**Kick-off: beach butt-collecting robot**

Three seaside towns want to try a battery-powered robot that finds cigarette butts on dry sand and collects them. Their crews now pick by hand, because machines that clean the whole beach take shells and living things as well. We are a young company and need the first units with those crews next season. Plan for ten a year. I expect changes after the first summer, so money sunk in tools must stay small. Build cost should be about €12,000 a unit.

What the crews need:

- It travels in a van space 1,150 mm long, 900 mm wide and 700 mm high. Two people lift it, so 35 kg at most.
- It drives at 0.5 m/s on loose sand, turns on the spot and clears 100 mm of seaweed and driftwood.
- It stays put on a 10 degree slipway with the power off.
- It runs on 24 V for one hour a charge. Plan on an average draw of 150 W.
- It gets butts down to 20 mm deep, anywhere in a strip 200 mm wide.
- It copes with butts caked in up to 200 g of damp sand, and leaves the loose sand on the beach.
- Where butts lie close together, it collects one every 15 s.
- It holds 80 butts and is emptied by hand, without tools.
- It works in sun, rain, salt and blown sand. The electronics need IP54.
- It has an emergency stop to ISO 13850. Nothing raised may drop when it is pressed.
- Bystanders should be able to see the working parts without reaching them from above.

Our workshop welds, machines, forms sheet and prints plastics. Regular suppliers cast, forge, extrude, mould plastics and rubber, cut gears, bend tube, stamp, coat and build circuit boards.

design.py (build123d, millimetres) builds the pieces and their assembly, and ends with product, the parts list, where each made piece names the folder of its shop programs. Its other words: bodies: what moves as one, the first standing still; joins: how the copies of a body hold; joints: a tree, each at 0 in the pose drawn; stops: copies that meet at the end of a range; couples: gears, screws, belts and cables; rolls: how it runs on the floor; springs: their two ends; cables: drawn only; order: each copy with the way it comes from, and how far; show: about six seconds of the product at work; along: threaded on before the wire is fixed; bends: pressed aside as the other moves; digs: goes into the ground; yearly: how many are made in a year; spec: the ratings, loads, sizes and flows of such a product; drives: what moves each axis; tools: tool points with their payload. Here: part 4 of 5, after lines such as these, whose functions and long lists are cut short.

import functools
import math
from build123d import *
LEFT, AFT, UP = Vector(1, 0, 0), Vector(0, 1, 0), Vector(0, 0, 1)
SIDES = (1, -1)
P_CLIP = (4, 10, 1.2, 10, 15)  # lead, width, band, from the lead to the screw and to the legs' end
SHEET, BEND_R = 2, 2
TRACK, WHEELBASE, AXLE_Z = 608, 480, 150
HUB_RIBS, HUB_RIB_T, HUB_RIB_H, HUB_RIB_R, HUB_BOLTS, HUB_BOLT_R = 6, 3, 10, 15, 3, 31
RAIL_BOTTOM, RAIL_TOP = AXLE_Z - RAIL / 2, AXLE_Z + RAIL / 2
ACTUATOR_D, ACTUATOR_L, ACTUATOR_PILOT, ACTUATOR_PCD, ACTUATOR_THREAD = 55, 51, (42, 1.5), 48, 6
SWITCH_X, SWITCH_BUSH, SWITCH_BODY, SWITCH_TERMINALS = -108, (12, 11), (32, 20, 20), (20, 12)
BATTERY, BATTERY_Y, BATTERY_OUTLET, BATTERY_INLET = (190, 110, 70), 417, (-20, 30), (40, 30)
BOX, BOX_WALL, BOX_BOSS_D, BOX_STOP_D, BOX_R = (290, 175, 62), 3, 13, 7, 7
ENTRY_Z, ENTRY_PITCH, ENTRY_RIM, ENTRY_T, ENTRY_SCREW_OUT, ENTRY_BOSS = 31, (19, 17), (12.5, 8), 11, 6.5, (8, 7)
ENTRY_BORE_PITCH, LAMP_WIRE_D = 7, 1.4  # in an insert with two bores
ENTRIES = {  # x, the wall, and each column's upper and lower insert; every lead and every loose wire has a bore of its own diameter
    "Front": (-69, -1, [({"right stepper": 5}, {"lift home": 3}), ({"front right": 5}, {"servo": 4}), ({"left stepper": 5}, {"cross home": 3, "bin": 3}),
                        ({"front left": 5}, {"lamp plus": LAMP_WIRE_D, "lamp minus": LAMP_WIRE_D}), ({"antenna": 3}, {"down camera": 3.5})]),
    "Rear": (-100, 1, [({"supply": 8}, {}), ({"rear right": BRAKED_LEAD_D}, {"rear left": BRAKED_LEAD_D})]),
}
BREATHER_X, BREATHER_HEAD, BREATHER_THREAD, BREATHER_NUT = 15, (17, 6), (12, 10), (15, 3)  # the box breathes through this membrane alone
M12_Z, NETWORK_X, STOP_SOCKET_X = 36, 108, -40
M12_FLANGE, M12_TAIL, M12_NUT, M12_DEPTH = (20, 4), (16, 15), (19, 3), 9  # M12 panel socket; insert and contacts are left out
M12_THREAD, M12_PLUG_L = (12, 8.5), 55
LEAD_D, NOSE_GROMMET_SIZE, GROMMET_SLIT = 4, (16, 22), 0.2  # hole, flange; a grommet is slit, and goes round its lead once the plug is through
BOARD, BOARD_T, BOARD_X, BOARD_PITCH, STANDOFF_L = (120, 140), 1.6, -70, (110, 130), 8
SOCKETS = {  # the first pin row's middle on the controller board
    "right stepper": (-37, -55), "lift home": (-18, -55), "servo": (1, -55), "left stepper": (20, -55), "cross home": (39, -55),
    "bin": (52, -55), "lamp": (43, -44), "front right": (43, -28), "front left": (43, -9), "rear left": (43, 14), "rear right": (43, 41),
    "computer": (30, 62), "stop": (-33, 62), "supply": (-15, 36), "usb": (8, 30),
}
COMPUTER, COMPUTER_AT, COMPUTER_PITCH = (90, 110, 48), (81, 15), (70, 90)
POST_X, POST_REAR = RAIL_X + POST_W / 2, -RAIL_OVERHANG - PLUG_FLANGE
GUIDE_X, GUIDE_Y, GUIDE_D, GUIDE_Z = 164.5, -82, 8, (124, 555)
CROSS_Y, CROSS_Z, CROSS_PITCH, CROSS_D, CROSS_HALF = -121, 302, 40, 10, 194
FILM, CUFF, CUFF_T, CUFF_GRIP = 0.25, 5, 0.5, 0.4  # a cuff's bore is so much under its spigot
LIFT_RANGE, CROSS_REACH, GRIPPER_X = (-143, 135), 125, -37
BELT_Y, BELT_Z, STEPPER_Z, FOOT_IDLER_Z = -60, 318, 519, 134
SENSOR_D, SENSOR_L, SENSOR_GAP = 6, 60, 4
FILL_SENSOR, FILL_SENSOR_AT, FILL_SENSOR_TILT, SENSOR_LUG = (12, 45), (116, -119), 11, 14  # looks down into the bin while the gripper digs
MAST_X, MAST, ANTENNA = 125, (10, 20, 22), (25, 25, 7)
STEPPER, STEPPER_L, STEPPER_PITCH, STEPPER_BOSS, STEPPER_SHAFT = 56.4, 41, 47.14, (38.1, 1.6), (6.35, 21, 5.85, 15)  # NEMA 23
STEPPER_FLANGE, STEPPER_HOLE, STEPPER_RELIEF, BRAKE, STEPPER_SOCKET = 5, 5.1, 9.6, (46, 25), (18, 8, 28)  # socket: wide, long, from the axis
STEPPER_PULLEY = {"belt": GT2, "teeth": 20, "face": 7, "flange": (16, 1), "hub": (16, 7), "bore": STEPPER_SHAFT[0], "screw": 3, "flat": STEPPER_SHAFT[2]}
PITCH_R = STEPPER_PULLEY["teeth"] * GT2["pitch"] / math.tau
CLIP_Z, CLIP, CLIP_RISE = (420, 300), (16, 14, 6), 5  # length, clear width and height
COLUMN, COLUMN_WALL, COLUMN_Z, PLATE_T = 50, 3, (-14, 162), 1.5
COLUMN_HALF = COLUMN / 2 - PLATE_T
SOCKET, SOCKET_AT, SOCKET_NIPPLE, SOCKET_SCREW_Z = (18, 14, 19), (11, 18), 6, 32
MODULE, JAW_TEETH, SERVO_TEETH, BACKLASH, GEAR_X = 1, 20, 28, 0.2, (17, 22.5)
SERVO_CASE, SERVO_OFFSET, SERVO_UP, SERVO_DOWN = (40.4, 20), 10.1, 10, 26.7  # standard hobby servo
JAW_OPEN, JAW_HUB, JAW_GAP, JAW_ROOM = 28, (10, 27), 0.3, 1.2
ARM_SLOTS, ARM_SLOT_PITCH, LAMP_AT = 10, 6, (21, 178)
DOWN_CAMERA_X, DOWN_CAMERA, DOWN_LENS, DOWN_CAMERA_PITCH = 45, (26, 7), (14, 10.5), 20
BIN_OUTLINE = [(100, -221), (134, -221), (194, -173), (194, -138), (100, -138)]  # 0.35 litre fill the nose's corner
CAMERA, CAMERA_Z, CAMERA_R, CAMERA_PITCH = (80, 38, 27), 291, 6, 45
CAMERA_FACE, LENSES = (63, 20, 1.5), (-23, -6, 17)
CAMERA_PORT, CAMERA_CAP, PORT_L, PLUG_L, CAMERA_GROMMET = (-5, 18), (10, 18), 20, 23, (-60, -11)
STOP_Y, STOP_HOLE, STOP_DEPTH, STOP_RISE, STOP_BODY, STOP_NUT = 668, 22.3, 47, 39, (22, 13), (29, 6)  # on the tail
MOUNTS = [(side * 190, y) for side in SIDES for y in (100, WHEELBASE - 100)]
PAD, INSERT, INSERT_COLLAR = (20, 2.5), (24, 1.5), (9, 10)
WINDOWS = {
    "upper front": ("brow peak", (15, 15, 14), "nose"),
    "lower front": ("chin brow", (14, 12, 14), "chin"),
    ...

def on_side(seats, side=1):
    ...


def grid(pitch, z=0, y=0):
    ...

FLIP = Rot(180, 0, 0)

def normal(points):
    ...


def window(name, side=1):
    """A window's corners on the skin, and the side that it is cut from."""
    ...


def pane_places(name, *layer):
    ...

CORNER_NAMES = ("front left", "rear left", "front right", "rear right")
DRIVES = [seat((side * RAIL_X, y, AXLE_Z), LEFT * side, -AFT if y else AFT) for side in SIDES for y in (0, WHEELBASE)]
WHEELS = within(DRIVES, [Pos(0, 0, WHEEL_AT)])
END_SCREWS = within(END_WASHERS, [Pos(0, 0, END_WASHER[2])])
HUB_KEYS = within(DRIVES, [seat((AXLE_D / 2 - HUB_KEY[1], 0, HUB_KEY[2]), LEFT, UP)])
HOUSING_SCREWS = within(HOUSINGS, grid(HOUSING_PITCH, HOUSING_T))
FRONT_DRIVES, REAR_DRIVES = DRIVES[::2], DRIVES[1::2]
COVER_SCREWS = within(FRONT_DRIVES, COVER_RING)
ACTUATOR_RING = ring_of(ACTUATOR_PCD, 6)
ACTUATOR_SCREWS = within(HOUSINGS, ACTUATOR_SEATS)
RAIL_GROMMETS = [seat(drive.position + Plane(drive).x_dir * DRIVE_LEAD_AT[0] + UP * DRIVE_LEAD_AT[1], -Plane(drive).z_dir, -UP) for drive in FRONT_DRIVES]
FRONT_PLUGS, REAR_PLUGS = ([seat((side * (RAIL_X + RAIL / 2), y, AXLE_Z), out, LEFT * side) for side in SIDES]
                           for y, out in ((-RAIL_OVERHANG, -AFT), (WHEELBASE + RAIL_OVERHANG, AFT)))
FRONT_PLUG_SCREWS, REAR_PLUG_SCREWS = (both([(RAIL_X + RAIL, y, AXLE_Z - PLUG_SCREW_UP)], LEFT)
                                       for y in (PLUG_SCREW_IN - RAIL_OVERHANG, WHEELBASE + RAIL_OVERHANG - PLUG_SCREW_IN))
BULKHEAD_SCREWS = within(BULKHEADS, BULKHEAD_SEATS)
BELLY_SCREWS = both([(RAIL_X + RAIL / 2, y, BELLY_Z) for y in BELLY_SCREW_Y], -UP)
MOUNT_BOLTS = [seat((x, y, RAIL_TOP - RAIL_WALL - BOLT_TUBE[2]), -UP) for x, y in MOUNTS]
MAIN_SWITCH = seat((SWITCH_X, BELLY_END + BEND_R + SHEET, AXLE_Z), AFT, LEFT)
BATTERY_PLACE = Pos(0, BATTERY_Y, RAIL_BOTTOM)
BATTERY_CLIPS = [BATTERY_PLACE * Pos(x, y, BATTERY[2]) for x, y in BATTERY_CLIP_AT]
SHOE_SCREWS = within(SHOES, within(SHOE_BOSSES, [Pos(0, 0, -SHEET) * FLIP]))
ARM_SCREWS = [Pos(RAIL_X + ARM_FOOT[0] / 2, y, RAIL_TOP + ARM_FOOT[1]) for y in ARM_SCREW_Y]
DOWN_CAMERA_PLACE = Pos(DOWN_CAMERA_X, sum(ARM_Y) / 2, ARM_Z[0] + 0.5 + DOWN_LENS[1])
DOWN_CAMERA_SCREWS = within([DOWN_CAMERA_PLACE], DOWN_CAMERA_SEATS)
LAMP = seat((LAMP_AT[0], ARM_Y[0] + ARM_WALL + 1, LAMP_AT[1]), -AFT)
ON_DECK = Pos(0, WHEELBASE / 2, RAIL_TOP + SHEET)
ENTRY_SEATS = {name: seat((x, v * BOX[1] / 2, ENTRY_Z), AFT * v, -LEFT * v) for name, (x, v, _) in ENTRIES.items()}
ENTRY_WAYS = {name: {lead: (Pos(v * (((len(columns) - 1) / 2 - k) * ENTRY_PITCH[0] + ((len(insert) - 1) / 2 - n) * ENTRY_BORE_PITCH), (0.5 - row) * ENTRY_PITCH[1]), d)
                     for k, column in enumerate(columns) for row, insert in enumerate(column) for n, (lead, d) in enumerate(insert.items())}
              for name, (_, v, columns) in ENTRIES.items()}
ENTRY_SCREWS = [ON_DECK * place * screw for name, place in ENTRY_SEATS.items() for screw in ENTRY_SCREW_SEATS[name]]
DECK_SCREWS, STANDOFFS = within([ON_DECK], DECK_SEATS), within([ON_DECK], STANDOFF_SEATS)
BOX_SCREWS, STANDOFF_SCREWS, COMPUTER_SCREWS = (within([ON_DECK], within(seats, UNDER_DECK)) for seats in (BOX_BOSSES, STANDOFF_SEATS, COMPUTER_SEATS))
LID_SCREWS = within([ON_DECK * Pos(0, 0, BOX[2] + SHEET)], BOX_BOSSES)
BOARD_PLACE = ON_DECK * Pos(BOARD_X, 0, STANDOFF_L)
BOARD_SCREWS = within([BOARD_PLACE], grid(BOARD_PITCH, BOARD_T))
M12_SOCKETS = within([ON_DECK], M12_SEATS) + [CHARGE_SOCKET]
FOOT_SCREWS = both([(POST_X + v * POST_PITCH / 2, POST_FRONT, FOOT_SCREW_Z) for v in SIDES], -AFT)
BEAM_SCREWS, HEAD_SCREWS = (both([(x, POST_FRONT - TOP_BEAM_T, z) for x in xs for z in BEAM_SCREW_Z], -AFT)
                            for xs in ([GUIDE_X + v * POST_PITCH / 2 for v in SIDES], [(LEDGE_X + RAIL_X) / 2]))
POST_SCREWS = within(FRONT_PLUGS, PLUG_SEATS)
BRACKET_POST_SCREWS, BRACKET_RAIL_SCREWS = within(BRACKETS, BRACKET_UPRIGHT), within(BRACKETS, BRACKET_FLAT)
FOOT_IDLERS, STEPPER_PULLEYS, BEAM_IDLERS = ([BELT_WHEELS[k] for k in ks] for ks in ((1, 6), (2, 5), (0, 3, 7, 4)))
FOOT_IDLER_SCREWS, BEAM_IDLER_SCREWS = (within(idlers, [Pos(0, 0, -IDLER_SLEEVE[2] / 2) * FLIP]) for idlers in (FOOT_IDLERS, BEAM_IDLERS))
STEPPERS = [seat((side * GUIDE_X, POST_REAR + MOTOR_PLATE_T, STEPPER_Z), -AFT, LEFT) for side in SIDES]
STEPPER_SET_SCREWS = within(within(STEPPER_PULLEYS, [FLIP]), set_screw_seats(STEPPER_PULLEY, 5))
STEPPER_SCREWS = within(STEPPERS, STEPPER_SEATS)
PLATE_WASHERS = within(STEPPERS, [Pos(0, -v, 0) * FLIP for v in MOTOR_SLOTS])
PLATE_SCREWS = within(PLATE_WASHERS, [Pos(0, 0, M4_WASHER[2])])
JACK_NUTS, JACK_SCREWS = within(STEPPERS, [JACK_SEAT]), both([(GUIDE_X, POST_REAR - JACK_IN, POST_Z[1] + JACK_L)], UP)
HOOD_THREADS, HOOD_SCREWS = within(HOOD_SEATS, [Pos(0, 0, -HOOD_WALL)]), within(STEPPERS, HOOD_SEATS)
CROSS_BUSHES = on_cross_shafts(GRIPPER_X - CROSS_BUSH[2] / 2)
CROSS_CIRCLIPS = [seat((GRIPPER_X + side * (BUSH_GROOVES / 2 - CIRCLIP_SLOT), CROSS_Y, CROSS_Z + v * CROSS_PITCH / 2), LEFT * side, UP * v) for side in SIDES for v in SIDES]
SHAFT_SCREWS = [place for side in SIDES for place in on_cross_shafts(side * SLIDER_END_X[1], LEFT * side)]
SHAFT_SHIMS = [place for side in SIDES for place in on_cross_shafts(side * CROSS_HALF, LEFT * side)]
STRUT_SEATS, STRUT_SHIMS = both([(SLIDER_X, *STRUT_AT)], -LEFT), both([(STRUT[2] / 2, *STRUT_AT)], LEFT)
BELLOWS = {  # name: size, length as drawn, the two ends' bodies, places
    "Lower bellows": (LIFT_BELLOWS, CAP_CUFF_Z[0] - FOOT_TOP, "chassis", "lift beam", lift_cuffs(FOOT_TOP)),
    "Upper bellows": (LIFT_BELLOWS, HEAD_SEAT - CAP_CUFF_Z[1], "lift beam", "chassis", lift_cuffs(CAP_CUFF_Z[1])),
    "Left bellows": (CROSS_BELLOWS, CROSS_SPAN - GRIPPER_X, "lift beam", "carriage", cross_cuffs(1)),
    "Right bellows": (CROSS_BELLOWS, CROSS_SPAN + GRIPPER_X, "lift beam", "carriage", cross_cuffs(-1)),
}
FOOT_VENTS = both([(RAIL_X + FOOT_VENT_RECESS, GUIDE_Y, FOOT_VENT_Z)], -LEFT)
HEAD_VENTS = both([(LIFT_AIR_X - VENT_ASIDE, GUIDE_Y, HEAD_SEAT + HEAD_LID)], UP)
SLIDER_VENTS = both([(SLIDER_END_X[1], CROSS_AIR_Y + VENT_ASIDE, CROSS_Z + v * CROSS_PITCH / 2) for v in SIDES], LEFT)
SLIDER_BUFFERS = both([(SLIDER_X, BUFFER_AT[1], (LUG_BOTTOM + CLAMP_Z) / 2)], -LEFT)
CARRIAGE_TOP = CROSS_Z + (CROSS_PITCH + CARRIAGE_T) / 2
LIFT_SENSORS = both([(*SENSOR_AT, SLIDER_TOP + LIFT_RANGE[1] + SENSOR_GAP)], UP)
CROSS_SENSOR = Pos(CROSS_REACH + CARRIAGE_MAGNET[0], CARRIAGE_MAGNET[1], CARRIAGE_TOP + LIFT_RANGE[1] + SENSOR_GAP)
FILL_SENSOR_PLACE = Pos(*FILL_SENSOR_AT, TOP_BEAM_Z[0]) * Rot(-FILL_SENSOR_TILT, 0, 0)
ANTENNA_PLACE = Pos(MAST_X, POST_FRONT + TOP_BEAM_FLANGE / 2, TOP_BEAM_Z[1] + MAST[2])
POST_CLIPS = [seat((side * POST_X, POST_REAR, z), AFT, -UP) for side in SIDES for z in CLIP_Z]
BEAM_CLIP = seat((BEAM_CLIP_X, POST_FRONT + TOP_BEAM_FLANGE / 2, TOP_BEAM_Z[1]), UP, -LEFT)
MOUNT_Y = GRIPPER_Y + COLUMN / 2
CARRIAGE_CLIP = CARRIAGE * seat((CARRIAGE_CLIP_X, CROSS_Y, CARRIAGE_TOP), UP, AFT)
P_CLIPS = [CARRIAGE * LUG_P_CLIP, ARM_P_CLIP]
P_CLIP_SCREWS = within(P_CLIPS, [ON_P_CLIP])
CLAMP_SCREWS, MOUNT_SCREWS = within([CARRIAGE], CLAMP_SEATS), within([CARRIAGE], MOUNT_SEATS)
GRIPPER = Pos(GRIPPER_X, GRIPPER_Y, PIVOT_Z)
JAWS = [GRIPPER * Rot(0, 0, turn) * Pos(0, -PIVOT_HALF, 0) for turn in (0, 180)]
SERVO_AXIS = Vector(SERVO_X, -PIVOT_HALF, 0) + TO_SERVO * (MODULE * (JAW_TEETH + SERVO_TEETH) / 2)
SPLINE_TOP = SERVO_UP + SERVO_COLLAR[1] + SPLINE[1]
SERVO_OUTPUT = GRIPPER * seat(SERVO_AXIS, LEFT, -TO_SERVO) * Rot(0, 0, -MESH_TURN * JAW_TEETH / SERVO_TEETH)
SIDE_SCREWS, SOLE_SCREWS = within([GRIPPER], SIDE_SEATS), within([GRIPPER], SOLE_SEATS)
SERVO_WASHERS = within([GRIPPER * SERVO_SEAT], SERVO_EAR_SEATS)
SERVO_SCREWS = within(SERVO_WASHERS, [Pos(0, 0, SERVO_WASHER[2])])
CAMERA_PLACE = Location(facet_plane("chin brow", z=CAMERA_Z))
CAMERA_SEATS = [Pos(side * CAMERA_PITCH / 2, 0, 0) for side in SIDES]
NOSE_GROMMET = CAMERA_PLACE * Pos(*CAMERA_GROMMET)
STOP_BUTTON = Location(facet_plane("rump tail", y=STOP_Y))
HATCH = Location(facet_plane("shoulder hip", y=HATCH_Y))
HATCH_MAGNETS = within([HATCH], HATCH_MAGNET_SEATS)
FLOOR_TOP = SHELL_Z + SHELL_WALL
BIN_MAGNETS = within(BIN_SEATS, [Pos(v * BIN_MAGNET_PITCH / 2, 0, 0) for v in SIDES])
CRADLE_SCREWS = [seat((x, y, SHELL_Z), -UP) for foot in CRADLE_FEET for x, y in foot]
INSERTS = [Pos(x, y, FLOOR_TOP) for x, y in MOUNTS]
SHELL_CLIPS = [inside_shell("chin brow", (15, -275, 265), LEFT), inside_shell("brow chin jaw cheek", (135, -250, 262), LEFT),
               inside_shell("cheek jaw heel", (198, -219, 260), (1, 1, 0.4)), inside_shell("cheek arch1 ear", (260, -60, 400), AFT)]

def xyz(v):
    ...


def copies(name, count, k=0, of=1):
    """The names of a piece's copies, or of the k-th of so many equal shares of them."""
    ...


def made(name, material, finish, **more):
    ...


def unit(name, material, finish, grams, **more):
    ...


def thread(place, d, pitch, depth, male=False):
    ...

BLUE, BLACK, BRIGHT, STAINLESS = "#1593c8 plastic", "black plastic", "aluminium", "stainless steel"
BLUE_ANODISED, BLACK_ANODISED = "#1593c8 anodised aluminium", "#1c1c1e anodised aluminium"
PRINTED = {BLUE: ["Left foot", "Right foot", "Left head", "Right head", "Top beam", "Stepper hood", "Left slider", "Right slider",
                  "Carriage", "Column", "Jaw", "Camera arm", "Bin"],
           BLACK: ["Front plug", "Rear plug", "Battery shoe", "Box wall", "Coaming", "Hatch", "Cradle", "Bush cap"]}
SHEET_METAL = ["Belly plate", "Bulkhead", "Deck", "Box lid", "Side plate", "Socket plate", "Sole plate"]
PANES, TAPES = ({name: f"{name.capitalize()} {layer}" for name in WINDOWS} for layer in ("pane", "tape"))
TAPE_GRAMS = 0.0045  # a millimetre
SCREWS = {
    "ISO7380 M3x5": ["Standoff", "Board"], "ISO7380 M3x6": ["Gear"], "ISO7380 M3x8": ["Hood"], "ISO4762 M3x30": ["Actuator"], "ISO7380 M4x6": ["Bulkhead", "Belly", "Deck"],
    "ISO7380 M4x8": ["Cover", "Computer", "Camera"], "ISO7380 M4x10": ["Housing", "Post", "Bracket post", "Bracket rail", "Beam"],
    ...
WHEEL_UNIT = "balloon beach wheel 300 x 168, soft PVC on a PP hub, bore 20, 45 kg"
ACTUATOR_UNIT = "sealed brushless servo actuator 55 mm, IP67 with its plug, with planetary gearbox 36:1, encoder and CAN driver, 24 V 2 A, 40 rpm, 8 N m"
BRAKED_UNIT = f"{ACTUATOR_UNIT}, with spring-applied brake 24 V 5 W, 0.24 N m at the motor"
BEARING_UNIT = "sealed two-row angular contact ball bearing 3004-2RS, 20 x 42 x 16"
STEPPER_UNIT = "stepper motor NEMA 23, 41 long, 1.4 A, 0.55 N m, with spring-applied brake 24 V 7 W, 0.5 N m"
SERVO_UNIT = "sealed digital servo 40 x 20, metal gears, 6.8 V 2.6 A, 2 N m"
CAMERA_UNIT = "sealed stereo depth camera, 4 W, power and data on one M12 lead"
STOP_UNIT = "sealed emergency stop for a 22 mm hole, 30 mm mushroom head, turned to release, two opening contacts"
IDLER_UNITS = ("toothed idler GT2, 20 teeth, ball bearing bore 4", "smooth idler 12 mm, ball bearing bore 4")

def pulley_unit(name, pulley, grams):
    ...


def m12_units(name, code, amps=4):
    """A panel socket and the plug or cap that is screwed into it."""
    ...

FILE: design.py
pieces = {
    **made("Shell", "PA6", "#f4f3f0 paint", inside="#e9e2bd paint"),
    **made("Left rail", "aluminium 6063-T6", BLACK_ANODISED), **made("Right rail", "aluminium 6063-T6", BLACK_ANODISED),
    **made("Left post", "aluminium 6063-T6", BRIGHT), **made("Right post", "aluminium 6063-T6", BRIGHT), **made("Bracket", "aluminium 6063-T6", BRIGHT),
    **made("Bearing housing", "aluminium 6061-T6", BLACK_ANODISED), **made("Bearing cover", "aluminium 6061-T6", BRIGHT),
    **made("Axle", "stainless steel 316", STAINLESS), **made("Sleeve", "aluminium 6061-T6", BRIGHT), **made("Bearing spacer", "aluminium 6061-T6", BRIGHT),
    **made("Jaw gear", "brass C360", "brass"), **made("Bolt tube", "aluminium 6063-T6", BRIGHT), **made("Bush spacer", "aluminium 6063-T6", BRIGHT),
    **made("Strut", "aluminium 6063-T6", BRIGHT),
    **made("Hub cap", "aluminium 6061-T6", BLUE_ANODISED), **made("Motor plate", "aluminium 6061-T6", BLUE_ANODISED),
    **made("Box gasket", "foam", "black foam"), **made("Controller board", "FR4", "green"),
    **{f"{name} screw": {"bought": size, "finish": STAINLESS} for size, names in SCREWS.items() for name in names},
    "Shell bolt": {"bought": "ISO4762 M5x80", "finish": STAINLESS},
    "End washer": unit("large washer M6, 18 x 1.6, A4", "stainless steel 316", STAINLESS, 2.8),
    "Servo washer": {"bought": "ISO7089 M3", "finish": STAINLESS}, "Plate washer": {"bought": "ISO7089 M4", "finish": STAINLESS},
    "Jack nut": {"bought": "ISO4035 M4", "finish": STAINLESS},
    **{f"{name} shim": unit("shim ring 5 x 10 x 0.5, DIN 988, A2", "stainless steel 304", STAINLESS, 0.2) for name in ("Shaft", "Strut")},
    "Cross circlip": unit("shaft circlip DIN 471 19 x 1.2, groove 18 x 1.3", "stainless spring steel 301", STAINLESS, 1.2),
    "Hub key": unit("parallel key DIN 6885 A 6 x 6 x 20, A4", "stainless steel 316", STAINLESS, 5.3),
    "Wheel bearing inner ring": unit(BEARING_UNIT, "bearing steel 100Cr6", "steel", 30), "Wheel bearing outer ring": unit(BEARING_UNIT, "bearing steel 100Cr6", "steel", 62),
    "V-ring": unit("V-ring seal V-25A", "rubber NBR", "black rubber", 2.7),
    "Tyre": unit(WHEEL_UNIT, "PVC", "#b5b4ae plastic", 1450),
    "Tyre valve": unit(WHEEL_UNIT, "PVC", BLACK, 0.6),
    "Hub": unit(WHEEL_UNIT, "PP", BLACK, 210),
    "Hub bolt": unit(WHEEL_UNIT, "stainless steel 304", STAINLESS, 20),
    **{name: unit(kind, "aluminium", BLACK_ANODISED, grams, threads=[thread(p, 3, 0.5, ACTUATOR_THREAD) for p in ACTUATOR_RING])
       for name, kind, grams in (("Wheel actuator", ACTUATOR_UNIT, 295), ("Braked actuator", BRAKED_UNIT, 465))},
    "Actuator output": unit(ACTUATOR_UNIT, "alloy steel 42CrMo4", "steel", 45), "Braked output": unit(BRAKED_UNIT, "alloy steel 42CrMo4", "steel", 45),
    "Stepper pulley": pulley_unit("GT2", STEPPER_PULLEY, 6),
    "Gantry belt": unit("toothed belt GT2 with aramid cords, 6 wide, open, 2220 long", "rubber", "black rubber", 16, flexible=True),
    "Belt clamp": unit("toothed clamp plate for GT2 belt", "aluminium", BRIGHT, 5),
    "Stepper": unit(STEPPER_UNIT, "steel", "black paint", 633),
    "Stepper shaft": unit(STEPPER_UNIT, "stainless steel 303", "ground steel", 7),
    "Foot idler": unit(IDLER_UNITS[0], "aluminium", BRIGHT, 2), "Foot idler bearing": unit(IDLER_UNITS[0], "steel", "steel", 2.5),
    "Beam idler": unit(IDLER_UNITS[1], "aluminium", BRIGHT, 2), "Beam idler bearing": unit(IDLER_UNITS[1], "steel", "steel", 2.5),
    "Lift shaft": unit("hardened and ground stainless guide shaft 8 h6 x 431", "stainless steel 420", "ground steel", 168),
    "Cross shaft": unit("hardened and ground stainless guide shaft 10 h6 x 388, ends tapped M5", "stainless steel 420", "ground steel", 233,
                        threads=[thread(turn * Pos(0, 0, CROSS_HALF), 5, 0.8, 12) for turn in (Pos(), FLIP)]),
    "Lift bush": unit("sealed linear ball bush LM8UU", "steel", "steel", 16), "Cross bush": unit("sealed long linear ball bush LM10LUU", "steel", "steel", 62),
    **{name: unit(f"disc bellows {inside} x {outside} welded from {FILM} film, {folds} folds of 320 closing to 30, cuffs {spigot - CUFF_GRIP:g} x {CUFF}", "TPU", "black rubber", 8, flexible=True)
       for name, ((inside, outside, folds, spigot), *_) in BELLOWS.items()},
    **{f"{name} tie": unit("cable tie 2.5 x 100, nylon, 80 N", "pa66", BLACK, 0.3, flexible=True) for name in ("Lift", "Cross")},
    **{f"{name} vent": unit("self-adhesive vent disc 8 mm, open 4 mm, water-repellent polyester mesh of 40 um", "PET", BLACK, 0.01) for name in ("Foot", "Head", "Slider")},
    **{f"{name} buffer": {"bought": "FOOT 6x3"} for name in ("Foot", "Head", "Slider")},
    **{f"{name} magnet": {"bought": "MAGNET 8x2"} for name in ("Slider", "Carriage", "Hatch", "Bin")},
    "Striker": unit("self-adhesive steel counter plate for magnets, 30 x 12 x 1", "stainless steel 430", STAINLESS, 2.7),
    **{f"{name} home switch": unit("sealed Hall switch 6 x 60, 5 V 5 mA", "PBT", BLACK, 4) for name in ("Lift", "Cross")},
    "Fill sensor": unit("sealed photoelectric switch 12 x 45, IP67, with background suppression set to 275 mm, 5 V 25 mA", "PBT", BLACK, 8),
    **{f"{name} clip": unit("self-adhesive cable clip 14 x 6", "PA6", "white plastic", 0.9) for name in ("Post", "Beam", "Carriage", "Battery", "Shell")},
    "P-clip": unit("nylon P-clip 4 mm, 10 wide, M4, black", "PA6", BLACK, 0.55, flexible=True),
    **{tape: unit("double-sided acrylic foam tape 1.1 thick, cut from the roll", "foam", "white foam", round(TAPE_GRAMS * Wire.make_polygon(window(name)[0]).length, 1))
       for name, tape in TAPES.items()},
    "Servo": unit(SERVO_UNIT, "PA6", BLACK, 59),
    "Servo spline": unit(SERVO_UNIT, "steel", "steel", 1.4, threads=[thread(Pos(0, 0, SPLINE_TOP), 3, 0.5, 5.5)]),
    "Servo gear": unit("spur gear for a 25-tooth servo spline, module 1, 28 teeth", "brass", "brass", 27),
    "Servo socket": unit("sealed 3-pole panel socket, 5 A", "PA6", "white plastic", 5),
    "Battery": unit("sealed lithium-ion battery pack 24 V 10 Ah, IP67 with its sockets, with protection board, thermistor, 20 A fuse at the outlet, "
                    "and 4 A fuse and blocking diode at the charging inlet", "ABS", "dark grey plastic", 2000),
    "Vision computer": unit("fanless vision computer 9 to 36 V 15 W with satellite receiver, mobile modem and a powered network port (IEEE 802.3af)",
                            "aluminium", BLACK_ANODISED, 600, threads=[thread(p * FLIP, 4, 0.7, 8) for p in grid(COMPUTER_PITCH)]),
    "Antenna": unit("self-adhesive patch antenna for satellite and mobile bands", "ABS", "dark grey plastic", 12),
    "Down camera": unit("sealed USB camera, IP67, with a 140 degree lens and a potted lead, 5 V 1 W", "ABS", BLACK, 12),
    "Status lamp": unit("sealed red LED indicator 5 mm, IP67, with potted wires, 2 V 10 mA", "PC", "red plastic", 0.5),
    "Main switch": unit("sealed toggle switch with potted leads, 2-pole, 28 V 30 A, M12 bush", "PA6", BLACK, 32,
                        threads=[thread(Pos(0, 0, SWITCH_BUSH[1] - SHEET), SWITCH_BUSH[0], 0.75, SWITCH_BUSH[1], male=True)]),
    "Switch nut": unit("panel nut M12 x 0.75", "brass", "nickel", 2.8, threads=[thread(Pos(0, 0, 4), 12, 0.75, 4)]),
    **{f"{name} entry {piece}": unit(f"split cable entry frame with {2 * len(columns)} slit inserts and a gasket, IP65", material, finish, grams * len(columns))
       for name, (*_, columns) in ENTRIES.items()
       for piece, material, finish, grams in (("frame", "PA6-GF30", BLACK, 9), ("inserts", "TPE", "grey rubber", 7), ("gasket", "foam", "black foam", 0.2))},
    **m12_units("Network", "D"), **m12_units("Stop", "A"), **m12_units("Charge", "T", 12),
    "Socket nut": unit("panel nut M16 x 1.5", "brass", "nickel", 2.8, threads=[thread(Pos(0, 0, M12_NUT[1]), M12_TAIL[0], 1.5, M12_NUT[1])]),
    "Breather": unit("pressure-equalising vent M12 x 1.5 with PTFE membrane, IP68", "PA6", BLACK, 2.6, threads=[thread(Pos(), BREATHER_THREAD[0], 1.5, BREATHER_THREAD[1], male=True)]),
    "Breather nut": unit("panel nut M12 x 1.5", "brass", "nickel", 2.1, threads=[thread(Pos(0, 0, BREATHER_NUT[1]), BREATHER_THREAD[0], 1.5, BREATHER_NUT[1])]),
    "Standoff": unit("brass spacer M3 x 8, tapped through", "brass", "brass", 1.3, threads=[thread(Pos(0, 0, STANDOFF_L), 3, 0.5, STANDOFF_L)]),
    "Rail grommet": unit("slit sealing grommet 26 mm for a 5 mm lead and a 20 mm hole in a 4 mm wall", "rubber EPDM", "black rubber", 3.5, flexible=True),
    "Nose grommet": unit("slit sealing grommet 22 mm for a 4 mm lead and a 16 mm hole in a 3 mm wall", "rubber EPDM", "black rubber", 2.2, flexible=True),
    "Shell pad": unit("rubber washer 20 x 5.5 x 2.5", "rubber EPDM", "black rubber", 0.9),
    "Bonding nut": unit("bonding nut M5 on a perforated head 24", "stainless steel 316", STAINLESS, 7, threads=[thread(Pos(0, 0, INSERT_COLLAR[1]), 5, 0.8, INSERT_COLLAR[1])]),
    "Front camera": unit(CAMERA_UNIT, "aluminium", "#ecebe8 paint", 150, threads=[thread(p * FLIP, 4, 0.7, 7) for p in CAMERA_SEATS]),
    "Camera face": unit(CAMERA_UNIT, "glass", BLACK, 4), "Lens ring": unit(CAMERA_UNIT, "aluminium", BRIGHT, 0.1),
    "Camera socket": unit(CAMERA_UNIT, "brass", "nickel", 9), "Camera blank": unit(CAMERA_UNIT, "brass", "nickel", 1.5), "Camera plug": unit(CAMERA_UNIT, "TPU", BLACK, 4),
    "Stop button body": unit(STOP_UNIT, "PA6", BLACK, 14, threads=[thread(Pos(), STOP_BODY[0], 1.5, STOP_BODY[1], male=True)]),
    "Stop button nut": unit(STOP_UNIT, "PA6", "grey plastic", 4, threads=[thread(Pos(0, 0, STOP_NUT[1]), STOP_BODY[0], 1.5, STOP_NUT[1])]),
    "Stop button head": unit(STOP_UNIT, "PA6", "#d0201c plastic", 9), "Stop button contacts": unit(STOP_UNIT, "PA6", "grey plastic", 17),
}
for finish, names in PRINTED.items():
    for name in names:
        pieces |= made(name, "PA12", finish)
for name in SHEET_METAL:
    pieces |= made(name, "aluminium 5052-H32", BRIGHT)
for name in PANES.values():
    pieces |= made(name, "PC", "clear")


def joint(name, kind, on, at, axis, **more):
    """Each joint moves the body of its own name, unless another is given."""
    return {"name": name, "type": kind, "on": on, "moves": more.pop("moves", name), "at": xyz(at.position), "axis": xyz(axis), **more}


bodies = {
    "chassis": [],
    "lift beam": ["Left slider-1", "Right slider-1", "Slider magnet-1", *copies("Lift bush", 4), *copies("Cross shaft", 2), *copies("Shaft screw", 4), *copies("Shaft shim", 4),
                  *copies("Bush spacer", 2), *copies("Bush cap", 4), *copies("Bush cap screw", 4), "Strut-1", *copies("Strut shim", 2), *copies("Slider vent", 4),
                  *copies("Beam idler bearing", 4), *copies("Beam idler screw", 4), *copies("Slider buffer", 2), *copies("Left bellows", 2), *copies("Right bellows", 2)],
    "carriage": ["Carriage-1", "Carriage magnet-1", "Belt clamp-1", "Column-1", "Side plate-1", "Socket plate-1", "Servo socket-1", "Socket screw-1", "Servo-1",
                 *copies("Cross bush", 2), *copies("Cross circlip", 4), *copies("Clamp screw", 2), *copies("Column screw", 2), *copies("Side screw", len(SIDE_SCREWS)),
                 "Sole plate-1", *copies("Sole screw", 4), *copies("Servo screw", 4), *copies("Servo washer", 4), "Carriage clip-1", "P-clip-1", "P-clip screw-1"],
    "front jaw": ["Jaw-1", "Jaw gear-1"], "rear jaw": ["Jaw-2", "Jaw gear-2"], "servo": ["Servo spline-1", "Servo gear-1", "Gear screw-1"],
}
joints = [
    joint("lift", "slide", "chassis", Pos(0, GUIDE_Y, CROSS_Z), UP, moves="lift beam", range=LIFT_RANGE),
    joint("cross", "slide", "lift beam", Pos(GRIPPER_X, CROSS_Y, CROSS_Z), LEFT, moves="carriage",
          range=[-CROSS_REACH - GRIPPER_X, CROSS_REACH - GRIPPER_X], after={"lift": LIFT_RANGE[1] - 1}),  # raised, it passes over the bin
    joint("front jaw", "hinge", "carriage", JAWS[0], -LEFT, range=[0, JAW_OPEN]),
    joint("rear jaw", "hinge", "carriage", JAWS[1], LEFT),
    joint("servo", "hinge", "carriage", SERVO_OUTPUT, LEFT),
]
couples = [
    {"follows": "rear jaw", "drive": "front jaw", "ratio": 1, "between": ["Jaw gear-2", "Jaw gear-1"]},
    {"follows": "servo", "drive": "front jaw", "ratio": JAW_TEETH / SERVO_TEETH, "between": ["Servo gear-1", "Jaw gear-1"]},
]
# The H-belt is a differential: the left stepper turns by (cross - lift), the right one by (cross + lift), 9 degrees a millimetre.
# Each gives 25 N in steady work and 40 N at most, and both share both axes. Below, each is coupled to one axis only
drives = [
    {"joint": "lift", "by": ["Stepper-1", "Stepper shaft-1"], "with": "cross", "rated": 50, "peak": 80, "speed": 100, "brake": True},
    {"joint": "cross", "by": ["Stepper-2", "Stepper shaft-2"], "with": "lift", "rated": 50, "peak": 80, "speed": 150, "brake": True},
    {"joint": "front jaw", "by": ["Servo-1", "Servo spline-1"], "rated": 0.45, "peak": 1.3, "speed": 300},
]
joins = [
    *[[f"Cross circlip-{k + 1}", f"Cross bush-{k % 2 + 1}", "snap"] for k in range(4)],
    ["Carriage magnet-1", "Carriage-1", "glue"], ["Carriage clip-1", "Carriage-1", "glue"], ["Beam clip-1", "Top beam-1", "glue"],
    ["Gear screw-1", "Servo spline-1", "glue"],  # thread lock, as on every machine screw; joins list it where screws turn or sit on rubber
    *[[copy, "Deck-1", "glue"] for copy in copies("Standoff screw", 4) + copies("Computer screw", 4)],  # these go into the box: their heads are bedded in sealant
    *[[copy, "Box wall-1", "glue"] for copy in ("Network socket-1", "Stop socket-1", *copies("Socket nut", 2), "Breather-1", "Breather nut-1")],  # so are these, on both sides of the wall
    *[[f"Shell bolt-{k}", f"Bonding nut-{k}", "glue"] for k in range(1, len(MOUNTS) + 1)],
    ["Slider magnet-1", "Right slider-1", "glue"], ["Lift home switch-1", "Right head-1", "glue"], ["Cross home switch-1", "Top beam-1", "glue"],
    ["Antenna-1", "Top beam-1", "glue"], ["Fill sensor-1", "Top beam-1", "glue"], ["Status lamp-1", "Camera arm-1", "glue"],
    *[[f"{TAPES[name]}-{k}", other, "glue"] for name in WINDOWS for k in range(1, len(pane_places(name)) + 1) for other in ("Shell-1", f"{PANES[name]}-{k}")],
    *[[copy, "Shell-1", "glue"] for copy in copies("Bonding nut", 4) + copies("Shell clip", len(SHELL_CLIPS)) + ["Coaming-1"]],
    *[[f"Striker-{k}", piece, "glue"] for k, piece in enumerate(("Hatch-1", "Hatch-1", "Cradle-1", "Cradle-1"), 1)],
]
TIE_NAMES = {name: copies(f"{axis} tie", 8, k, 2) for axis, names in (("Lift", ("Lower", "Upper")), ("Cross", ("Left", "Right")))
             for k, name in enumerate(f"{end} bellows" for end in names)}
SPIGOTS = {"Lower bellows": ["Left foot-1", "Right foot-1", *copies("Bush cap", 4, 0, 2)], "Upper bellows": [*copies("Bush cap", 4, 1, 2), "Left head-1", "Right head-1"],
           **{f"{hand} bellows": [f"{hand} slider-1"] * 2 + copies("Cross bush", 2) for hand in ("Left", "Right")}}
for name, (_, _, *ends, _) in BELLOWS.items():  # each tie is drawn tight on a spigot, with the cuff between
    for k, (tie, spigot) in enumerate(zip(TIE_NAMES[name], SPIGOTS[name])):
        bodies[ends[k // 2]] += [tie] * (ends[k // 2] != "chassis")
        joins += [[tie, spigot, "tie"]]
for k, (hand, axis, sign) in enumerate((("Left", "lift", -1), ("Right", "cross", 1)), 1):
    stepper, idler = f"{hand.lower()} stepper", f"{hand.lower()} foot idler"
    bodies |= {stepper: [f"Stepper shaft-{k}", f"Stepper pulley-{k}", *copies("Stepper set screw", 4, k - 1, 2)], idler: [f"Foot idler-{k}"]}
    joints += [joint(stepper, "hinge", "chassis", STEPPER_PULLEYS[k - 1], -AFT), joint(idler, "hinge", "chassis", FOOT_IDLERS[k - 1], -AFT)]
    couples += [{"follows": stepper, "drive": axis, "ratio": sign * round(math.degrees(1 / PITCH_R), 3), "belt": "Gantry belt-1",
                 "between": [f"Stepper pulley-{k}", "Belt clamp-1"]},
                {"follows": idler, "drive": stepper, "ratio": 1, "between": [f"Foot idler-{k}", f"Stepper pulley-{k}"], "belt": "Gantry belt-1"}]
    joins += [[f"{name.capitalize()} buffer-{k}", f"{hand} {name}-1", "glue"] for name in ("foot", "head", "slider")]
    joins += [[copy, f"{hand} {name}-1", "glue"] for name, count in (("foot", 2), ("head", 2), ("slider", 4)) for copy in copies(f"{name.capitalize()} vent", count, k - 1, 2)]
    joins += [[f"Lift shaft-{k}", f"{hand} foot-1", "glue"], [f"Battery clip-{k}", "Battery-1", "glue"]]
    joins += [[copy, f"Stepper pulley-{k}", "glue"] for copy in copies("Stepper set screw", 4, k - 1, 2)]  # thread lock
    joins += [[copy, f"{hand} post-1", "glue"] for copy in copies("Post clip", 4, k - 1, 2)]
    joins += [[f"Hatch magnet-{k}", "Coaming-1", "glue"], [f"Hatch magnet-{k}", f"Striker-{k}", "magnet"]]
    joins += [[copy, *to] for copy in copies("Bin magnet", 4, k - 1, 2) for to in (("Bin-1", "glue"), (f"Striker-{k + 2}", "magnet"))]
for k in range(1, len(BEAM_IDLERS) + 1):  # the belt's runs along the beam move with the carriage alone
    idler = f"beam idler {k}"
    bodies |= {idler: [f"Beam idler-{k}"]}
    joints += [joint(idler, "hinge", "lift beam", BEAM_IDLERS[k - 1], -AFT)]
    couples += [{"follows": idler, "drive": "beam idler 1", "ratio": 1, "between": [f"Beam idler-{k}", "Beam idler-1"], "belt": "Gantry belt-1"} if k > 1 else
                {"follows": idler, "drive": "cross", "ratio": round(-math.degrees(1 / PITCH_R), 3), "between": ["Beam idler-1", "Belt clamp-1"], "belt": "Gantry belt-1"}]
# A turn on the spot in loose sand asks 7.8 N m of each wheel. The drivers are set to give 12 N m, at 3 A, and no more.
# Without power each rear wheel is braked with 8.6 N m; a ramp of 10 degrees asks 3.8 of it.
ACTUATOR_COPIES = [[f"{name}-{n}" for name in names] for n in (1, 2) for names in (("Wheel actuator", "Actuator output"), ("Braked actuator", "Braked output"))]
for k, (corner, by) in enumerate(zip(CORNER_NAMES, ACTUATOR_COPIES), 1):
    wheel = f"{corner} wheel"
    turning = ("Axle", "Wheel bearing inner ring", "Sleeve", "V-ring", "Hub", "Tyre", "Tyre valve", "Hub key", "Hub cap", "End washer", "End screw")
    bodies |= {wheel: by[1:] + [f"{name}-{k}" for name in turning] + copies("Hub bolt", 4 * HUB_BOLTS, k - 1, 4)}
    joints += [joint(wheel, "hinge", "chassis", WHEELS[k - 1], LEFT)]
    drives += [{"joint": wheel, "by": by, "rated": 8, "peak": 12, "speed": 240, "brake": corner.startswith("rear")}]
    joins += [[f"Wheel bearing inner ring-{k}", f"Axle-{k}", "press"], [f"V-ring-{k}", f"Sleeve-{k}", "press"], [f"End screw-{k}", f"Axle-{k}", "glue"]]  # thread lock


# Order of assembly

def put(names, way=None, travel=0):
    step = {"put": [names] if isinstance(names, str) else names}
    return [step | {"from": xyz(way), "travel": travel} if travel else step]


def fit(name, places, travel, k=0, of=1):
    """Copies that go in along their own axes, one step for each direction; a negative travel is from the axis's other end."""
    ways = {}
    for copy in copies(name, len(places), k, of):
        way = Plane(places[int(copy.rsplit("-", 1)[1]) - 1]).z_dir * math.copysign(1, travel)
        ways.setdefault(tuple(xyz(way)), []).append(copy)
    return [step for way, names in ways.items() for step in put(names, way, abs(travel))]


def into_shell(names, place, inward):
    """Comes up through the floor opening, and across to its place on the inside."""
    start = place + inward * 25
    return [{"put": names, "path": [xyz(inward * 25), xyz(Vector(0, 100, 380) - start), xyz(-UP * 500)]}]


def group(name, steps, way=None, travel=0):
    return [{"group": name, "steps": steps}] + put(f"@{name}", way, travel)


def drive_steps(k):
    """The drive is built on the bench and goes into the rail as one; its bearing is pressed on by the inner ring."""
    n, out = k + 1, Plane(DRIVES[k]).z_dir
    drive = (put(f"Axle-{n}") + put([f"Wheel bearing {ring} ring-{n}" for ring in ("inner", "outer")], out, 190) + put(f"Bearing housing-{n}", out, 190)
             + put(f"Bearing spacer-{n}", -out, 20) + put(ACTUATOR_COPIES[k], -out, 20) + fit("Actuator screw", ACTUATOR_SCREWS, 35, k, 4))
    return [*group(f"drive {n}", drive, out, 100), *fit("Housing screw", HOUSING_SCREWS, 20, k, 4), *put(f"Sleeve-{n}", out, 170), *put(f"V-ring-{n}", out, 170)]


def side_steps(k):
    return (put(f"{('Left', 'Right')[k]} rail-1") + drive_steps(2 * k) + drive_steps(2 * k + 1) + fit("Rail grommet", RAIL_GROMMETS, 15, k, 2)
            + fit("Bearing cover", FRONT_DRIVES, -15, k, 2) + fit("Cover screw", COVER_SCREWS, 20, k, 2)
            + fit("Rear plug", REAR_PLUGS, 25, k, 2) + fit("Rear plug screw", REAR_PLUG_SCREWS, 20, k, 2))


def wheel_steps(k):
    n, out = k + 1, Plane(WHEELS[k]).z_dir
    return (put([f"Hub-{n}", f"Tyre-{n}", f"Tyre valve-{n}", *copies("Hub bolt", 4 * HUB_BOLTS, k, 4)], out, 190) + fit("Hub key", HUB_KEYS, 10, k, 4)
            + put(f"Hub cap-{n}", out, 45) + put(f"End washer-{n}", out, 15) + fit("End screw", END_SCREWS, 25, k, 4))


def idler_steps(name, screws, k, of):
    return [step for n in range(k * len(screws) // of, (k + 1) * len(screws) // of)
            for step in put([f"{name}-{n + 1}", f"{name} bearing-{n + 1}"], AFT, 25)] + fit(f"{name} screw", screws, 30, k, of)


def tie_on(names):
    return [{"put": names, "in_place": "tied"}]


def slider_steps(k):
    hand, out = ("Left", "Right")[k], LEFT * SIDES[k]
    caps = [put(f"Bush cap-{n}", way, 70) + put(f"Bush cap screw-{n}", way, 15) for n, way in ((k + 1, -UP), (k + 3, UP))]
    steps = (put(f"{hand} slider-1") + caps[0] + put(f"Lift bush-{k + 1}", UP, 70) + put(f"Bush spacer-{k + 1}", UP, 45)
             + put(f"Lift bush-{k + 3}", UP, 35) + caps[1] + idler_steps("Beam idler", BEAM_IDLER_SCREWS, k, 2)
             + fit("Slider buffer", SLIDER_BUFFERS, 10, k, 2) + fit("Shaft shim", SHAFT_SHIMS, -15, k, 2) + put("Slider magnet-1", UP, 10) * k
             + fit("Strut shim", STRUT_SHIMS, -15, k, 2) + fit("Slider vent", SLIDER_VENTS, 10, k, 2))
    return (put(copies(f"{hand} bellows", 2), out, 240) + group(f"{hand.lower()} slider", steps, out, 70) + fit("Shaft screw", SHAFT_SCREWS, 20, k, 2)
            + tie_on(TIE_NAMES[f"{hand} bellows"]))


def post_steps(k):
    hand, n = ("Left", "Right")[k], k + 1
    *ties, top_tie = TIE_NAMES["Lower bellows"][k::2] + TIE_NAMES["Upper bellows"][k::2]
    foot = put(f"{hand} foot-1") + idler_steps("Foot idler", FOOT_IDLER_SCREWS, k, 2) + put(f"Foot buffer-{n}", UP, 30) + fit("Foot vent", FOOT_VENTS, 15, k, 2)
    head = put(f"{hand} head-1") + put(f"Head buffer-{n}", -UP, 10) + fit("Head vent", HEAD_VENTS, 10, k, 2) + put("Lift home switch-1", UP, 65) * k
    post = (put(f"{hand} post-1") + put(f"Front plug-{n}", AFT, 20) + fit("Post screw", POST_SCREWS, 25, k, 2) + fit("Post clip", POST_CLIPS, 15, k, 2))
    stepper = (put([f"Stepper-{n}", f"Stepper shaft-{n}"]) + put(f"Stepper pulley-{n}", -AFT, 25) + fit("Stepper set screw", STEPPER_SET_SCREWS, 40, k, 2)
               + put(f"Motor plate-{n}", -AFT, 30) + fit("Stepper screw", STEPPER_SCREWS, 45, k, 2))
    return (put(f"Lift shaft-{n}", UP, 260) + put(f"Lower bellows-{n}", -UP, 200) + put(f"Upper bellows-{n}", UP, 190)
            + group(f"{hand.lower()} foot", foot, -UP, 40) + tie_on(ties)
            + group(f"{hand.lower()} post", post, LEFT * SIDES[k], 70) + fit("Foot screw", FOOT_SCREWS, 20, k, 2)
            + group(f"{hand.lower()} head", head, UP, 70) + tie_on([top_tie])
            + group(f"{hand.lower()} stepper", stepper, AFT, 40) + fit("Plate washer", PLATE_WASHERS, 10, k, 2) + fit("Plate screw", PLATE_SCREWS, 20, k, 2))


gripper_steps = [
    *put("Column-1"), *put(["Servo-1", "Servo spline-1"], -LEFT, 55), *fit("Servo washer", SERVO_WASHERS, 35), *fit("Servo screw", SERVO_SCREWS, 45),
    *put("Sole plate-1", -UP, 10), *fit("Sole screw", SOLE_SCREWS, 8), *group("jaws", put("Jaw-1") + put("Jaw-2", AFT, 20), -UP, 30),
    *put("Jaw gear-1", LEFT, 50), *put("Jaw gear-2", LEFT, 50), *put("Servo gear-1", LEFT, 20), *put("Gear screw-1", LEFT, 15),
    *put("Side plate-1", LEFT, 10), *put("Socket plate-1", -LEFT, 10), *fit("Side screw", SIDE_SCREWS, 12), *put("Servo socket-1", -LEFT, 10), *put("Socket screw-1", -LEFT, 30),
]
gantry_steps = [
    *put("Carriage-1"), *fit("Cross bush", CROSS_BUSHES, 65), *fit("Cross circlip", CROSS_CIRCLIPS, 10), *put(["Carriage magnet-1", "Carriage clip-1"], UP, 10),
    *group("gripper", gripper_steps, -AFT, 20), *fit("Column screw", MOUNT_SCREWS, 110),
    *put(copies("Cross shaft", 2), -LEFT, 280), *slider_steps(0), *put("Strut-1", -LEFT, 350), *slider_steps(1), *post_steps(0), *post_steps(1),
    {"put": ["Gantry belt-1"], "in_place": "threaded"}, *put("Belt clamp-1", AFT, 40), *fit("Clamp screw", CLAMP_SCREWS, 30),
    *fit("Jack screw", JACK_SCREWS, 25), *fit("Jack nut", JACK_NUTS, 15), *fit("Stepper hood", STEPPERS, -80), *fit("Hood screw", HOOD_SCREWS, 12),
    *group("top beam", put("Top beam-1") + put("Cross home switch-1", UP, 65) + fit("Fill sensor", [FILL_SENSOR_PLACE], -50) + put(["Antenna-1", "Beam clip-1"], UP, 10), -AFT, 100),
    *fit("Head screw", HEAD_SCREWS, 25), *fit("Beam screw", BEAM_SCREWS, 20), *fit("P-clip", P_CLIPS, 10), *fit("P-clip screw", P_CLIP_SCREWS, 20),
]
box_steps = [
    *put("Deck-1"), *fit("Standoff", STANDOFFS, 10), *fit("Standoff screw", STANDOFF_SCREWS, 12),
    *put("Controller board-1", UP, 15), *fit("Board screw", BOARD_SCREWS, 12), *put("Vision computer-1", UP, 20), *fit("Computer screw", COMPUTER_SCREWS, 15),
    *put("Box gasket-1", UP, 70),
    *group("box wall", put("Box wall-1") + put("Network socket-1", -AFT, 25) + put("Stop socket-1", AFT, 25)
           + put("Socket nut-1", AFT, 20) + put("Socket nut-2", -AFT, 20) + put("Breather-1", AFT, 15) + put("Breather nut-1", -AFT, 15), UP, 70),
    *fit("Box screw", BOX_SCREWS, 20),
]
camera_out = Plane(CAMERA_PLACE).z_dir

shell_steps = [
    *put("Shell-1"), *group("coaming", put("Coaming-1") + fit("Hatch magnet", HATCH_MAGNETS, 10), Plane(HATCH).z_dir, 20),
    {"group": "cradle", "steps": put("Cradle-1") + put(copies("Striker", 4, 1, 2), -UP, 70)},
    *into_shell(["@cradle"], Vector(*BIN_OUTLINE[1], FLOOR_TOP), UP), *fit("Cradle screw", CRADLE_SCREWS, 20),
    *[step for name, places in (("Bonding nut", INSERTS), ("Shell clip", SHELL_CLIPS)) for k, place in enumerate(places, 1)
      for step in into_shell([f"{name}-{k}"], place.position, Plane(place).z_dir)],
    *[step for name, pane in PANES.items() for k, side in enumerate(SIDES[:len(pane_places(name))], 1) for points in [window(name, side)[0]]
      for step in [{"group": f"{pane} {k}", "steps": put(f"{pane}-{k}") + put(f"{TAPES[name]}-{k}", normal(points), 10)}]
      + into_shell([f"@{pane} {k}"], sum(points, Vector()) / len(points), -normal(points))],
    *fit("Nose grommet", [NOSE_GROMMET], 15),
    *put(["Front camera-1", "Camera face-1", "Camera socket-1", "Camera blank-1", "Camera plug-1", *copies("Lens ring", len(LENSES))], camera_out, 30),
    *into_shell(copies("Camera screw", 2), CAMERA_PLACE.position, -camera_out),
    *put(["Stop button body-1", "Stop button head-1"], Plane(STOP_BUTTON).z_dir, 30), *fit("Stop button nut", [STOP_BUTTON], -20), *fit("Stop button contacts", [STOP_BUTTON], -30),
]
order = [
    *group("left side", side_steps(0)), *put("Bulkhead-1", -LEFT, 40), *put("Bulkhead-2", -LEFT, 40),
    *group("right side", side_steps(1), -LEFT, 150), *fit("Bulkhead screw", BULKHEAD_SCREWS, 15),
    *put("Belly plate-1", -UP, 70), *fit("Belly screw", BELLY_SCREWS, 15), *put("Main switch-1", -AFT, 35), *put("Switch nut-1", AFT, 30),
    *put("Charge socket-1", AFT, 20), *put("Socket nut-3", -AFT, 20), *put("Charge cap-1", AFT, 15),
    *put("Battery-1", UP, 80), *put(copies("Battery shoe", 2), UP, 80), *fit("Shoe screw", SHOE_SCREWS, 20), *fit("Battery clip", BATTERY_CLIPS, 15),
    *group("gantry", gantry_steps, -AFT, 40), *fit("Front plug screw", FRONT_PLUG_SCREWS, 20),
    *put(copies("Bracket", 2), AFT + UP, 30), *fit("Bracket post screw", BRACKET_POST_SCREWS, 15), *fit("Bracket rail screw", BRACKET_RAIL_SCREWS, 15),
    *group("electronics", box_steps, UP, 30), *fit("Deck screw", DECK_SCREWS, 15),
    *group("camera arm", put("Camera arm-1") + put("Status lamp-1", AFT, 12) + put("Down camera-1", UP, 30) + fit("Down camera screw", DOWN_CAMERA_SCREWS, 20), UP, 30),
    *fit("Arm screw", ARM_SCREWS, 20),
    *[step for name, place in ENTRY_SEATS.items() for step in put([f"{name} entry {piece}-1" for piece in ("frame", "inserts", "gasket")], Plane(place).z_dir, 15)],  # once the leads are in
    *fit("Entry screw", ENTRY_SCREWS, 22), *put("Box gasket-2", UP, 10), *put("Box lid-1", UP, 10), *fit("Lid screw", LID_SCREWS, 20),
    *[step for k in range(4) for step in wheel_steps(k)],
    *put(copies("Shell pad", 4), UP, 10), *group("shell", shell_steps, UP, 420), *fit("Bolt tube", MOUNT_BOLTS, 70), *fit("Shell bolt", MOUNT_BOLTS, 90),
    *put("Network plug-1", -AFT, 15),  # from below
    {"put": ["Stop plug-1"], "path": [xyz(AFT * 15), [-STOP_SOCKET_X, 60, 0], xyz(UP * 450)]},  # through the hatch
    *group("bin", put("Bin-1") + fit("Bin magnet", BIN_MAGNETS, 10), -UP, 70),
    *group("hatch", put("Hatch-1") + put(copies("Striker", 2), -Plane(HATCH).z_dir, 10), Plane(HATCH).z_dir, 20),
]


# Cables

def way(at, heading, body="chassis"):
    return [body, xyz(at.position if isinstance(at, Location) else Vector(at)), xyz(Vector(heading).normalized())]


def lead(d, *through, finish="black rubber"):
    return {"d": d, "finish": finish, "through": list(through)}


def into_box(name):
    entry = next(entry for entry, leads in ENTRY_WAYS.items() if name in leads)
    place = ON_DECK * ENTRY_SEATS[entry] * ENTRY_WAYS[entry][name][0]
    return [way(place * Pos(0, 0, z), -Plane(place).z_dir) for z in (ENTRY_T + 1, -BOX_WALL - 1)]


def to_board(name, dx=0):
    return way(BOARD_PLACE * Pos(*SOCKETS[name]) * Pos(dx, 0, BOARD_T), -UP)


def at_m12(k, z, sense=-1):
    """On a socket's axis, so far outside its panel, heading inward."""
    return way(M12_SOCKETS[k] * Pos(0, 0, z), Plane(M12_SOCKETS[k]).z_dir * sense)


def to_computer(x):
    return way((x, WHEELBASE / 2 + COMPUTER_AT[1] - COMPUTER[1] / 2, BOX_LEVEL), AFT)


def down_post(side, lane, name, tier=0):
    """Through a post's clips, aft over the rail and into the box."""
    clips = [way(clip * Pos(0, lane, CLIP_RISE + tier), -UP) for clip in on_side(POST_CLIPS, side)]
    x, (entry, _, level) = side * POST_X - lane, into_box(name)[0][1]
    return clips + [way((x, 10, BOX_LEVEL + 12 + tier), AFT - UP * 0.3), way(((x + entry) / 2, 70, level), (entry - x, 60, 0))] + into_box(name)


def through_clip(clip, lane=0, sense=1, body="chassis"):
    return way(clip * Pos(0, lane, CLIP_RISE), Plane(clip).x_dir * sense, body)


def in_p_clip(k, heading, body="chassis"):
    middle = (P_CLIPS[k] * Pos(0, 0, P_CLIP[0] / 2 + P_CLIP[2])).position
    return [way(middle + heading * (v * P_CLIP[1] / 2), heading, body) for v in (-1, 1)]


def on_camera(at, heading):
    return way(CAMERA_PLACE * Pos(*at), Plane(CAMERA_PLACE).from_local_coords(heading) - CAMERA_PLACE.position)


BOX_LEVEL = ON_DECK.position.Z + M12_Z
COMPUTER_SIDE = COMPUTER_AT[0] - COMPUTER[0] / 2
TERMINALS = [(MAIN_SWITCH * p).position for p in grid(SWITCH_TERMINALS, -SHEET - SWITCH_BODY[2] - 8)]
BATTERY_SOCKET = (BATTERY_PLACE * Pos(*BATTERY_OUTLET, BATTERY[2] + 6)).position
SERVO_PLUG = (GRIPPER * Pos(-COLUMN / 2 - SOCKET[0] / 2, SOCKET_AT[0], SOCKET_AT[1] + SOCKET[2] / 2)).position
SERVO_TAIL = [((-COLUMN_HALF, *SOCKET_AT), LEFT), ((-12, 15, 45), UP), ((-15, 4, 68), -AFT),
              ((-19, SERVO_AXIS.Y, SERVO_AXIS.Z + SERVO_CASE[0] - SERVO_OFFSET), -UP)]
PLUG_END = -CAMERA[0] / 2 - PORT_L - PLUG_L
M12_END = M12_FLANGE[1] + M12_PLUG_L - M12_THREAD[1]

# Rails
#   24 V from the battery (10 Ah, its own protection and 20 A fuse): 30 A main switch, 2.5 mm2 cores, 15 A fuse on the controller board.
#   24 V for the motors (14.5 A at most): behind two 16 A relays in series, each with its coil on its own contact of the stop button.
#     A third, small relay first fills the rail's capacitors through 10 ohms: its contact is fed by one contact of the stop button, its coil
#     by the other, and the controller switches it. The controller closes the main relays one by one, checking each, and then opens the small one.
#     Above 32 V a transistor turns what the wheels give back into heat in a resistor; it needs neither controller nor supply.
#   24 V behind a 3 A fuse (2 A): vision computer, stop button with the relays' coils and the four brakes, and the 5 V converter.
#   6.5 V, 3 A: converter on the motor rail, for the jaw servo. 5 V, 1 A: for the controller, the home switches and the fill sensor.
#   3.3 V, 0.1 A: a regulator on the 5 V rail, for controller, bus transceiver and stepper logic.
#   48 V, 0.1 A: the vision computer's powered network port, for the front camera.
#   Charging, 2 A: from the capped T-coded socket on the tailboard to the battery's inlet, behind the pack's 4 A fuse and diode.
# Loads
#   Four wheel actuators with their own drivers and encoders, 3 A each at most: a 5 A fuse each, and the CAN bus; four-core leads out of the rails in front.
#   Two brakes on the rear actuators, 0.2 A each: fed through the stop button and a transistor, by two more cores in those leads.
#   Two steppers: one DRV8434 (48 V, 2.5 A) each, set to 1.4 A peak a phase and soldered to the ground plane, which takes its 1.1 W;
#     on their fault line the controller drops the brakes. Six-core leads down the posts.
#   Two brakes on the steppers, 0.3 A each to open, then held at half voltage by pulses: fed through the stop button and a transistor.
#     Without power they hold the lift, with 157 N against its 16.
#   Jaw servo: a pulse output; three cores by the socket on the column and a loop that hangs between the carriage and the top beam.
#     They end in the middle three ways of a five-way JST XH plug, which fits no other socket on the board.
#   Two home switches, the bin's fill sensor and the status lamp: inputs and an output of the controller, each on a lead of its own.
#   Stop button: by an A-coded plug on the box. The controller reads both contacts, and waits for a new start.
#   The controller measures the pack, the motor rail and the point between the relays, and parks the rover when the pack is low or the bin full.
#   Front camera (network lead with power, by a plug on the box), down camera (USB), antenna (coaxial) and controller (USB): ports of the vision computer.
# The box gives off its 21 W through the aluminium deck and lid, the actuators theirs through the housings and rails, the steppers through the posts.
cables = [
    *[lead(3.8, way(BATTERY_SOCKET + LEFT * dx, UP), way(BATTERY_SOCKET + Vector(-17, -15 - dx, 20), (-1, -0.8, 0)), through_clip(BATTERY_CLIPS[0], -dx, -1),
           way((-95, BATTERY_Y - dx, 202), -LEFT), way((-116 + dx, 440, 168), AFT * 0.6 - UP), way((-116 + dx, 472, terminal.Z), AFT), way(terminal, AFT), finish=colour)
      for terminal, dx, colour in zip(TERMINALS[2:], (-3, 3), ("red plastic", "black plastic"))],
    lead(8, way((TERMINALS[0] + TERMINALS[1]) / 2, -AFT), way((-100, 482, RAIL_TOP - 5), UP), way((-104, 455, BOX_LEVEL - 3), UP * 0.5 - AFT),
         way((SWITCH_X, 405, BOX_LEVEL + 3), -AFT), *into_box("supply"), to_board("supply")),
    lead(4, at_m12(2, -M12_TAIL[1]), way((-SWITCH_X, 460, RAIL_TOP - 5), UP - AFT), way((92, BATTERY_CLIPS[1].position.Y, 201), -LEFT), through_clip(BATTERY_CLIPS[1], 0, -1),
         way((42, 428, BOX_LEVEL - 2), AFT), way(BATTERY_PLACE * Pos(*BATTERY_INLET, BATTERY[2] + 6), -UP)),
    lead(3.5, way((COMPUTER_SIDE, 302, BOX_LEVEL - 10), -LEFT), to_board("computer"), finish="red plastic"),
    lead(3.5, way((COMPUTER_SIDE, 280, BOX_LEVEL + 4), -LEFT), way((-35, 297, BOX_LEVEL + 10), -LEFT), to_board("usb"), finish="grey plastic"),
    lead(4, way(STOP_BUTTON * Pos(0, 0, -STOP_DEPTH), -Plane(STOP_BUTTON).z_dir), way((STOP_SOCKET_X + 5, 520, 265), (-0.15, -1, -0.2)), at_m12(1, M12_END)),
    lead(3, at_m12(1, -M12_TAIL[1]), way((STOP_SOCKET_X - 30, 296, BOX_LEVEL - 6), -LEFT), to_board("stop")),
    *[lead(5, way(STEPPERS[k] * Pos(0, -STEPPER_SOCKET[2], -STEPPER_L - STEPPER_SOCKET[1] / 2), -UP), *down_post(side, 0, name), to_board(name))
      for k, (side, name) in enumerate(((1, "left stepper"), (-1, "right stepper")))],
    lead(3, way(LIFT_SENSORS[1] * Pos(0, 0, SENSOR_L), UP), way((-132, -64, 569), (0.8, 1, 0)), way((-122, -45, 535), -UP), way((-128, -36, 465), -LEFT * 0.4 - UP),
         *down_post(-1, -4.5, "lift home"), to_board("lift home")),
    lead(3, way(CROSS_SENSOR * Pos(0, 0, SENSOR_L), UP), way((137, -98, 552), AFT), way((135, -72, 550), AFT - UP * 0.4), way((126, -52, 525), -UP), way((130, -38, 465), LEFT * 0.4 - UP),
         *down_post(1, 4.5, "cross home", -1.5), to_board("cross home")),
    lead(3, way(FILL_SENSOR_PLACE * Pos(0, 0, FILL_SENSOR[1]), Plane(FILL_SENSOR_PLACE).z_dir), way((107, -92, 556), AFT - LEFT * 0.3), way((112, -52, 525), -UP),
         way((126, -34, 463), LEFT * 0.5 - UP), *down_post(1, 4.5, "bin", 1.5), to_board("bin")),
    lead(3, way(ANTENNA_PLACE * Pos(0, ANTENNA[1] / 2, 3), AFT), way((MAST_X - 5, -40, 530), -UP), way((140, -26, 470), (1, 0, -1)), way((165, -43, 447), (1, 0, -1)),
         *down_post(1, -4.5, "antenna"), way((15, 178, BOX_LEVEL), LEFT), to_computer(COMPUTER_SIDE + 28)),
    lead(LEAD_D, way(SERVO_PLUG, UP, "carriage"), way(SERVO_PLUG + UP * 110, UP, "carriage"),
         way((SERVO_PLUG.X + 2, MOUNT_Y + 3, CARRIAGE_TOP + CLIP_RISE), (0.4, 1, 0.1), "carriage"), through_clip(CARRIAGE_CLIP, body="carriage"),
         way((GRIPPER_X - 6, BELT_Y - 4, CARRIAGE_TOP + CLIP_RISE), AFT, "carriage"), *in_p_clip(0, -UP, "carriage"),
         way((GRIPPER_X / 2, -30, RAIL_TOP + 10), (1, 0.5, 0)), *in_p_clip(1, UP), way((-22, -45, 560), (-1, -1, 0)), through_clip(BEAM_CLIP),
         way((-112, -45, 530), (-0.3, 0.3, -1)), way((-138, -24, 470), -LEFT - UP), way((-165, -43, 447), -LEFT - UP), *down_post(-1, 4.7, "servo"), to_board("servo")),
    lead(3.5, *[way(GRIPPER * Pos(at), heading, "carriage") for at, heading in SERVO_TAIL]),
    *[lead(LAMP_WIRE_D, way(LAMP * Pos(v, 0, -4), AFT), way((LAMP_AT[0], 22 + v, 188), UP), way((8, 24 + v, 193), -LEFT), way((-7, 24 + v, 175 - 3 * v), (-1, 0, -1)),
           way((-38, 30, 150 - 2 * v), (-1, 0.5, -0.3)), way((-55 + v, 70, 175), (0, 1, 0.8)), *into_box(wire), way((-32 + 2 * v, 180, BOX_LEVEL - 4), AFT + LEFT * 0.5), to_board("lamp", 1.8 * v), finish=colour)
      for v, wire, colour in ((-0.7, "lamp plus", "green plastic"), (0.7, "lamp minus", "black plastic"))],
    lead(3.5, way(DOWN_CAMERA_PLACE * Pos(0, 4, DOWN_CAMERA[1] + 4), UP), way((42, 50, 206), AFT), way((25, 95, RAIL_TOP), (-0.3, 0.3, -1)), way((-10, 110, RAIL_BOTTOM + 5), -LEFT),
         way((-45, 104, RAIL_TOP), (-0.2, 0, 1)), *into_box("down camera"), way((15, 172, BOX_LEVEL - 8), LEFT), to_computer(COMPUTER_SIDE + 9)),
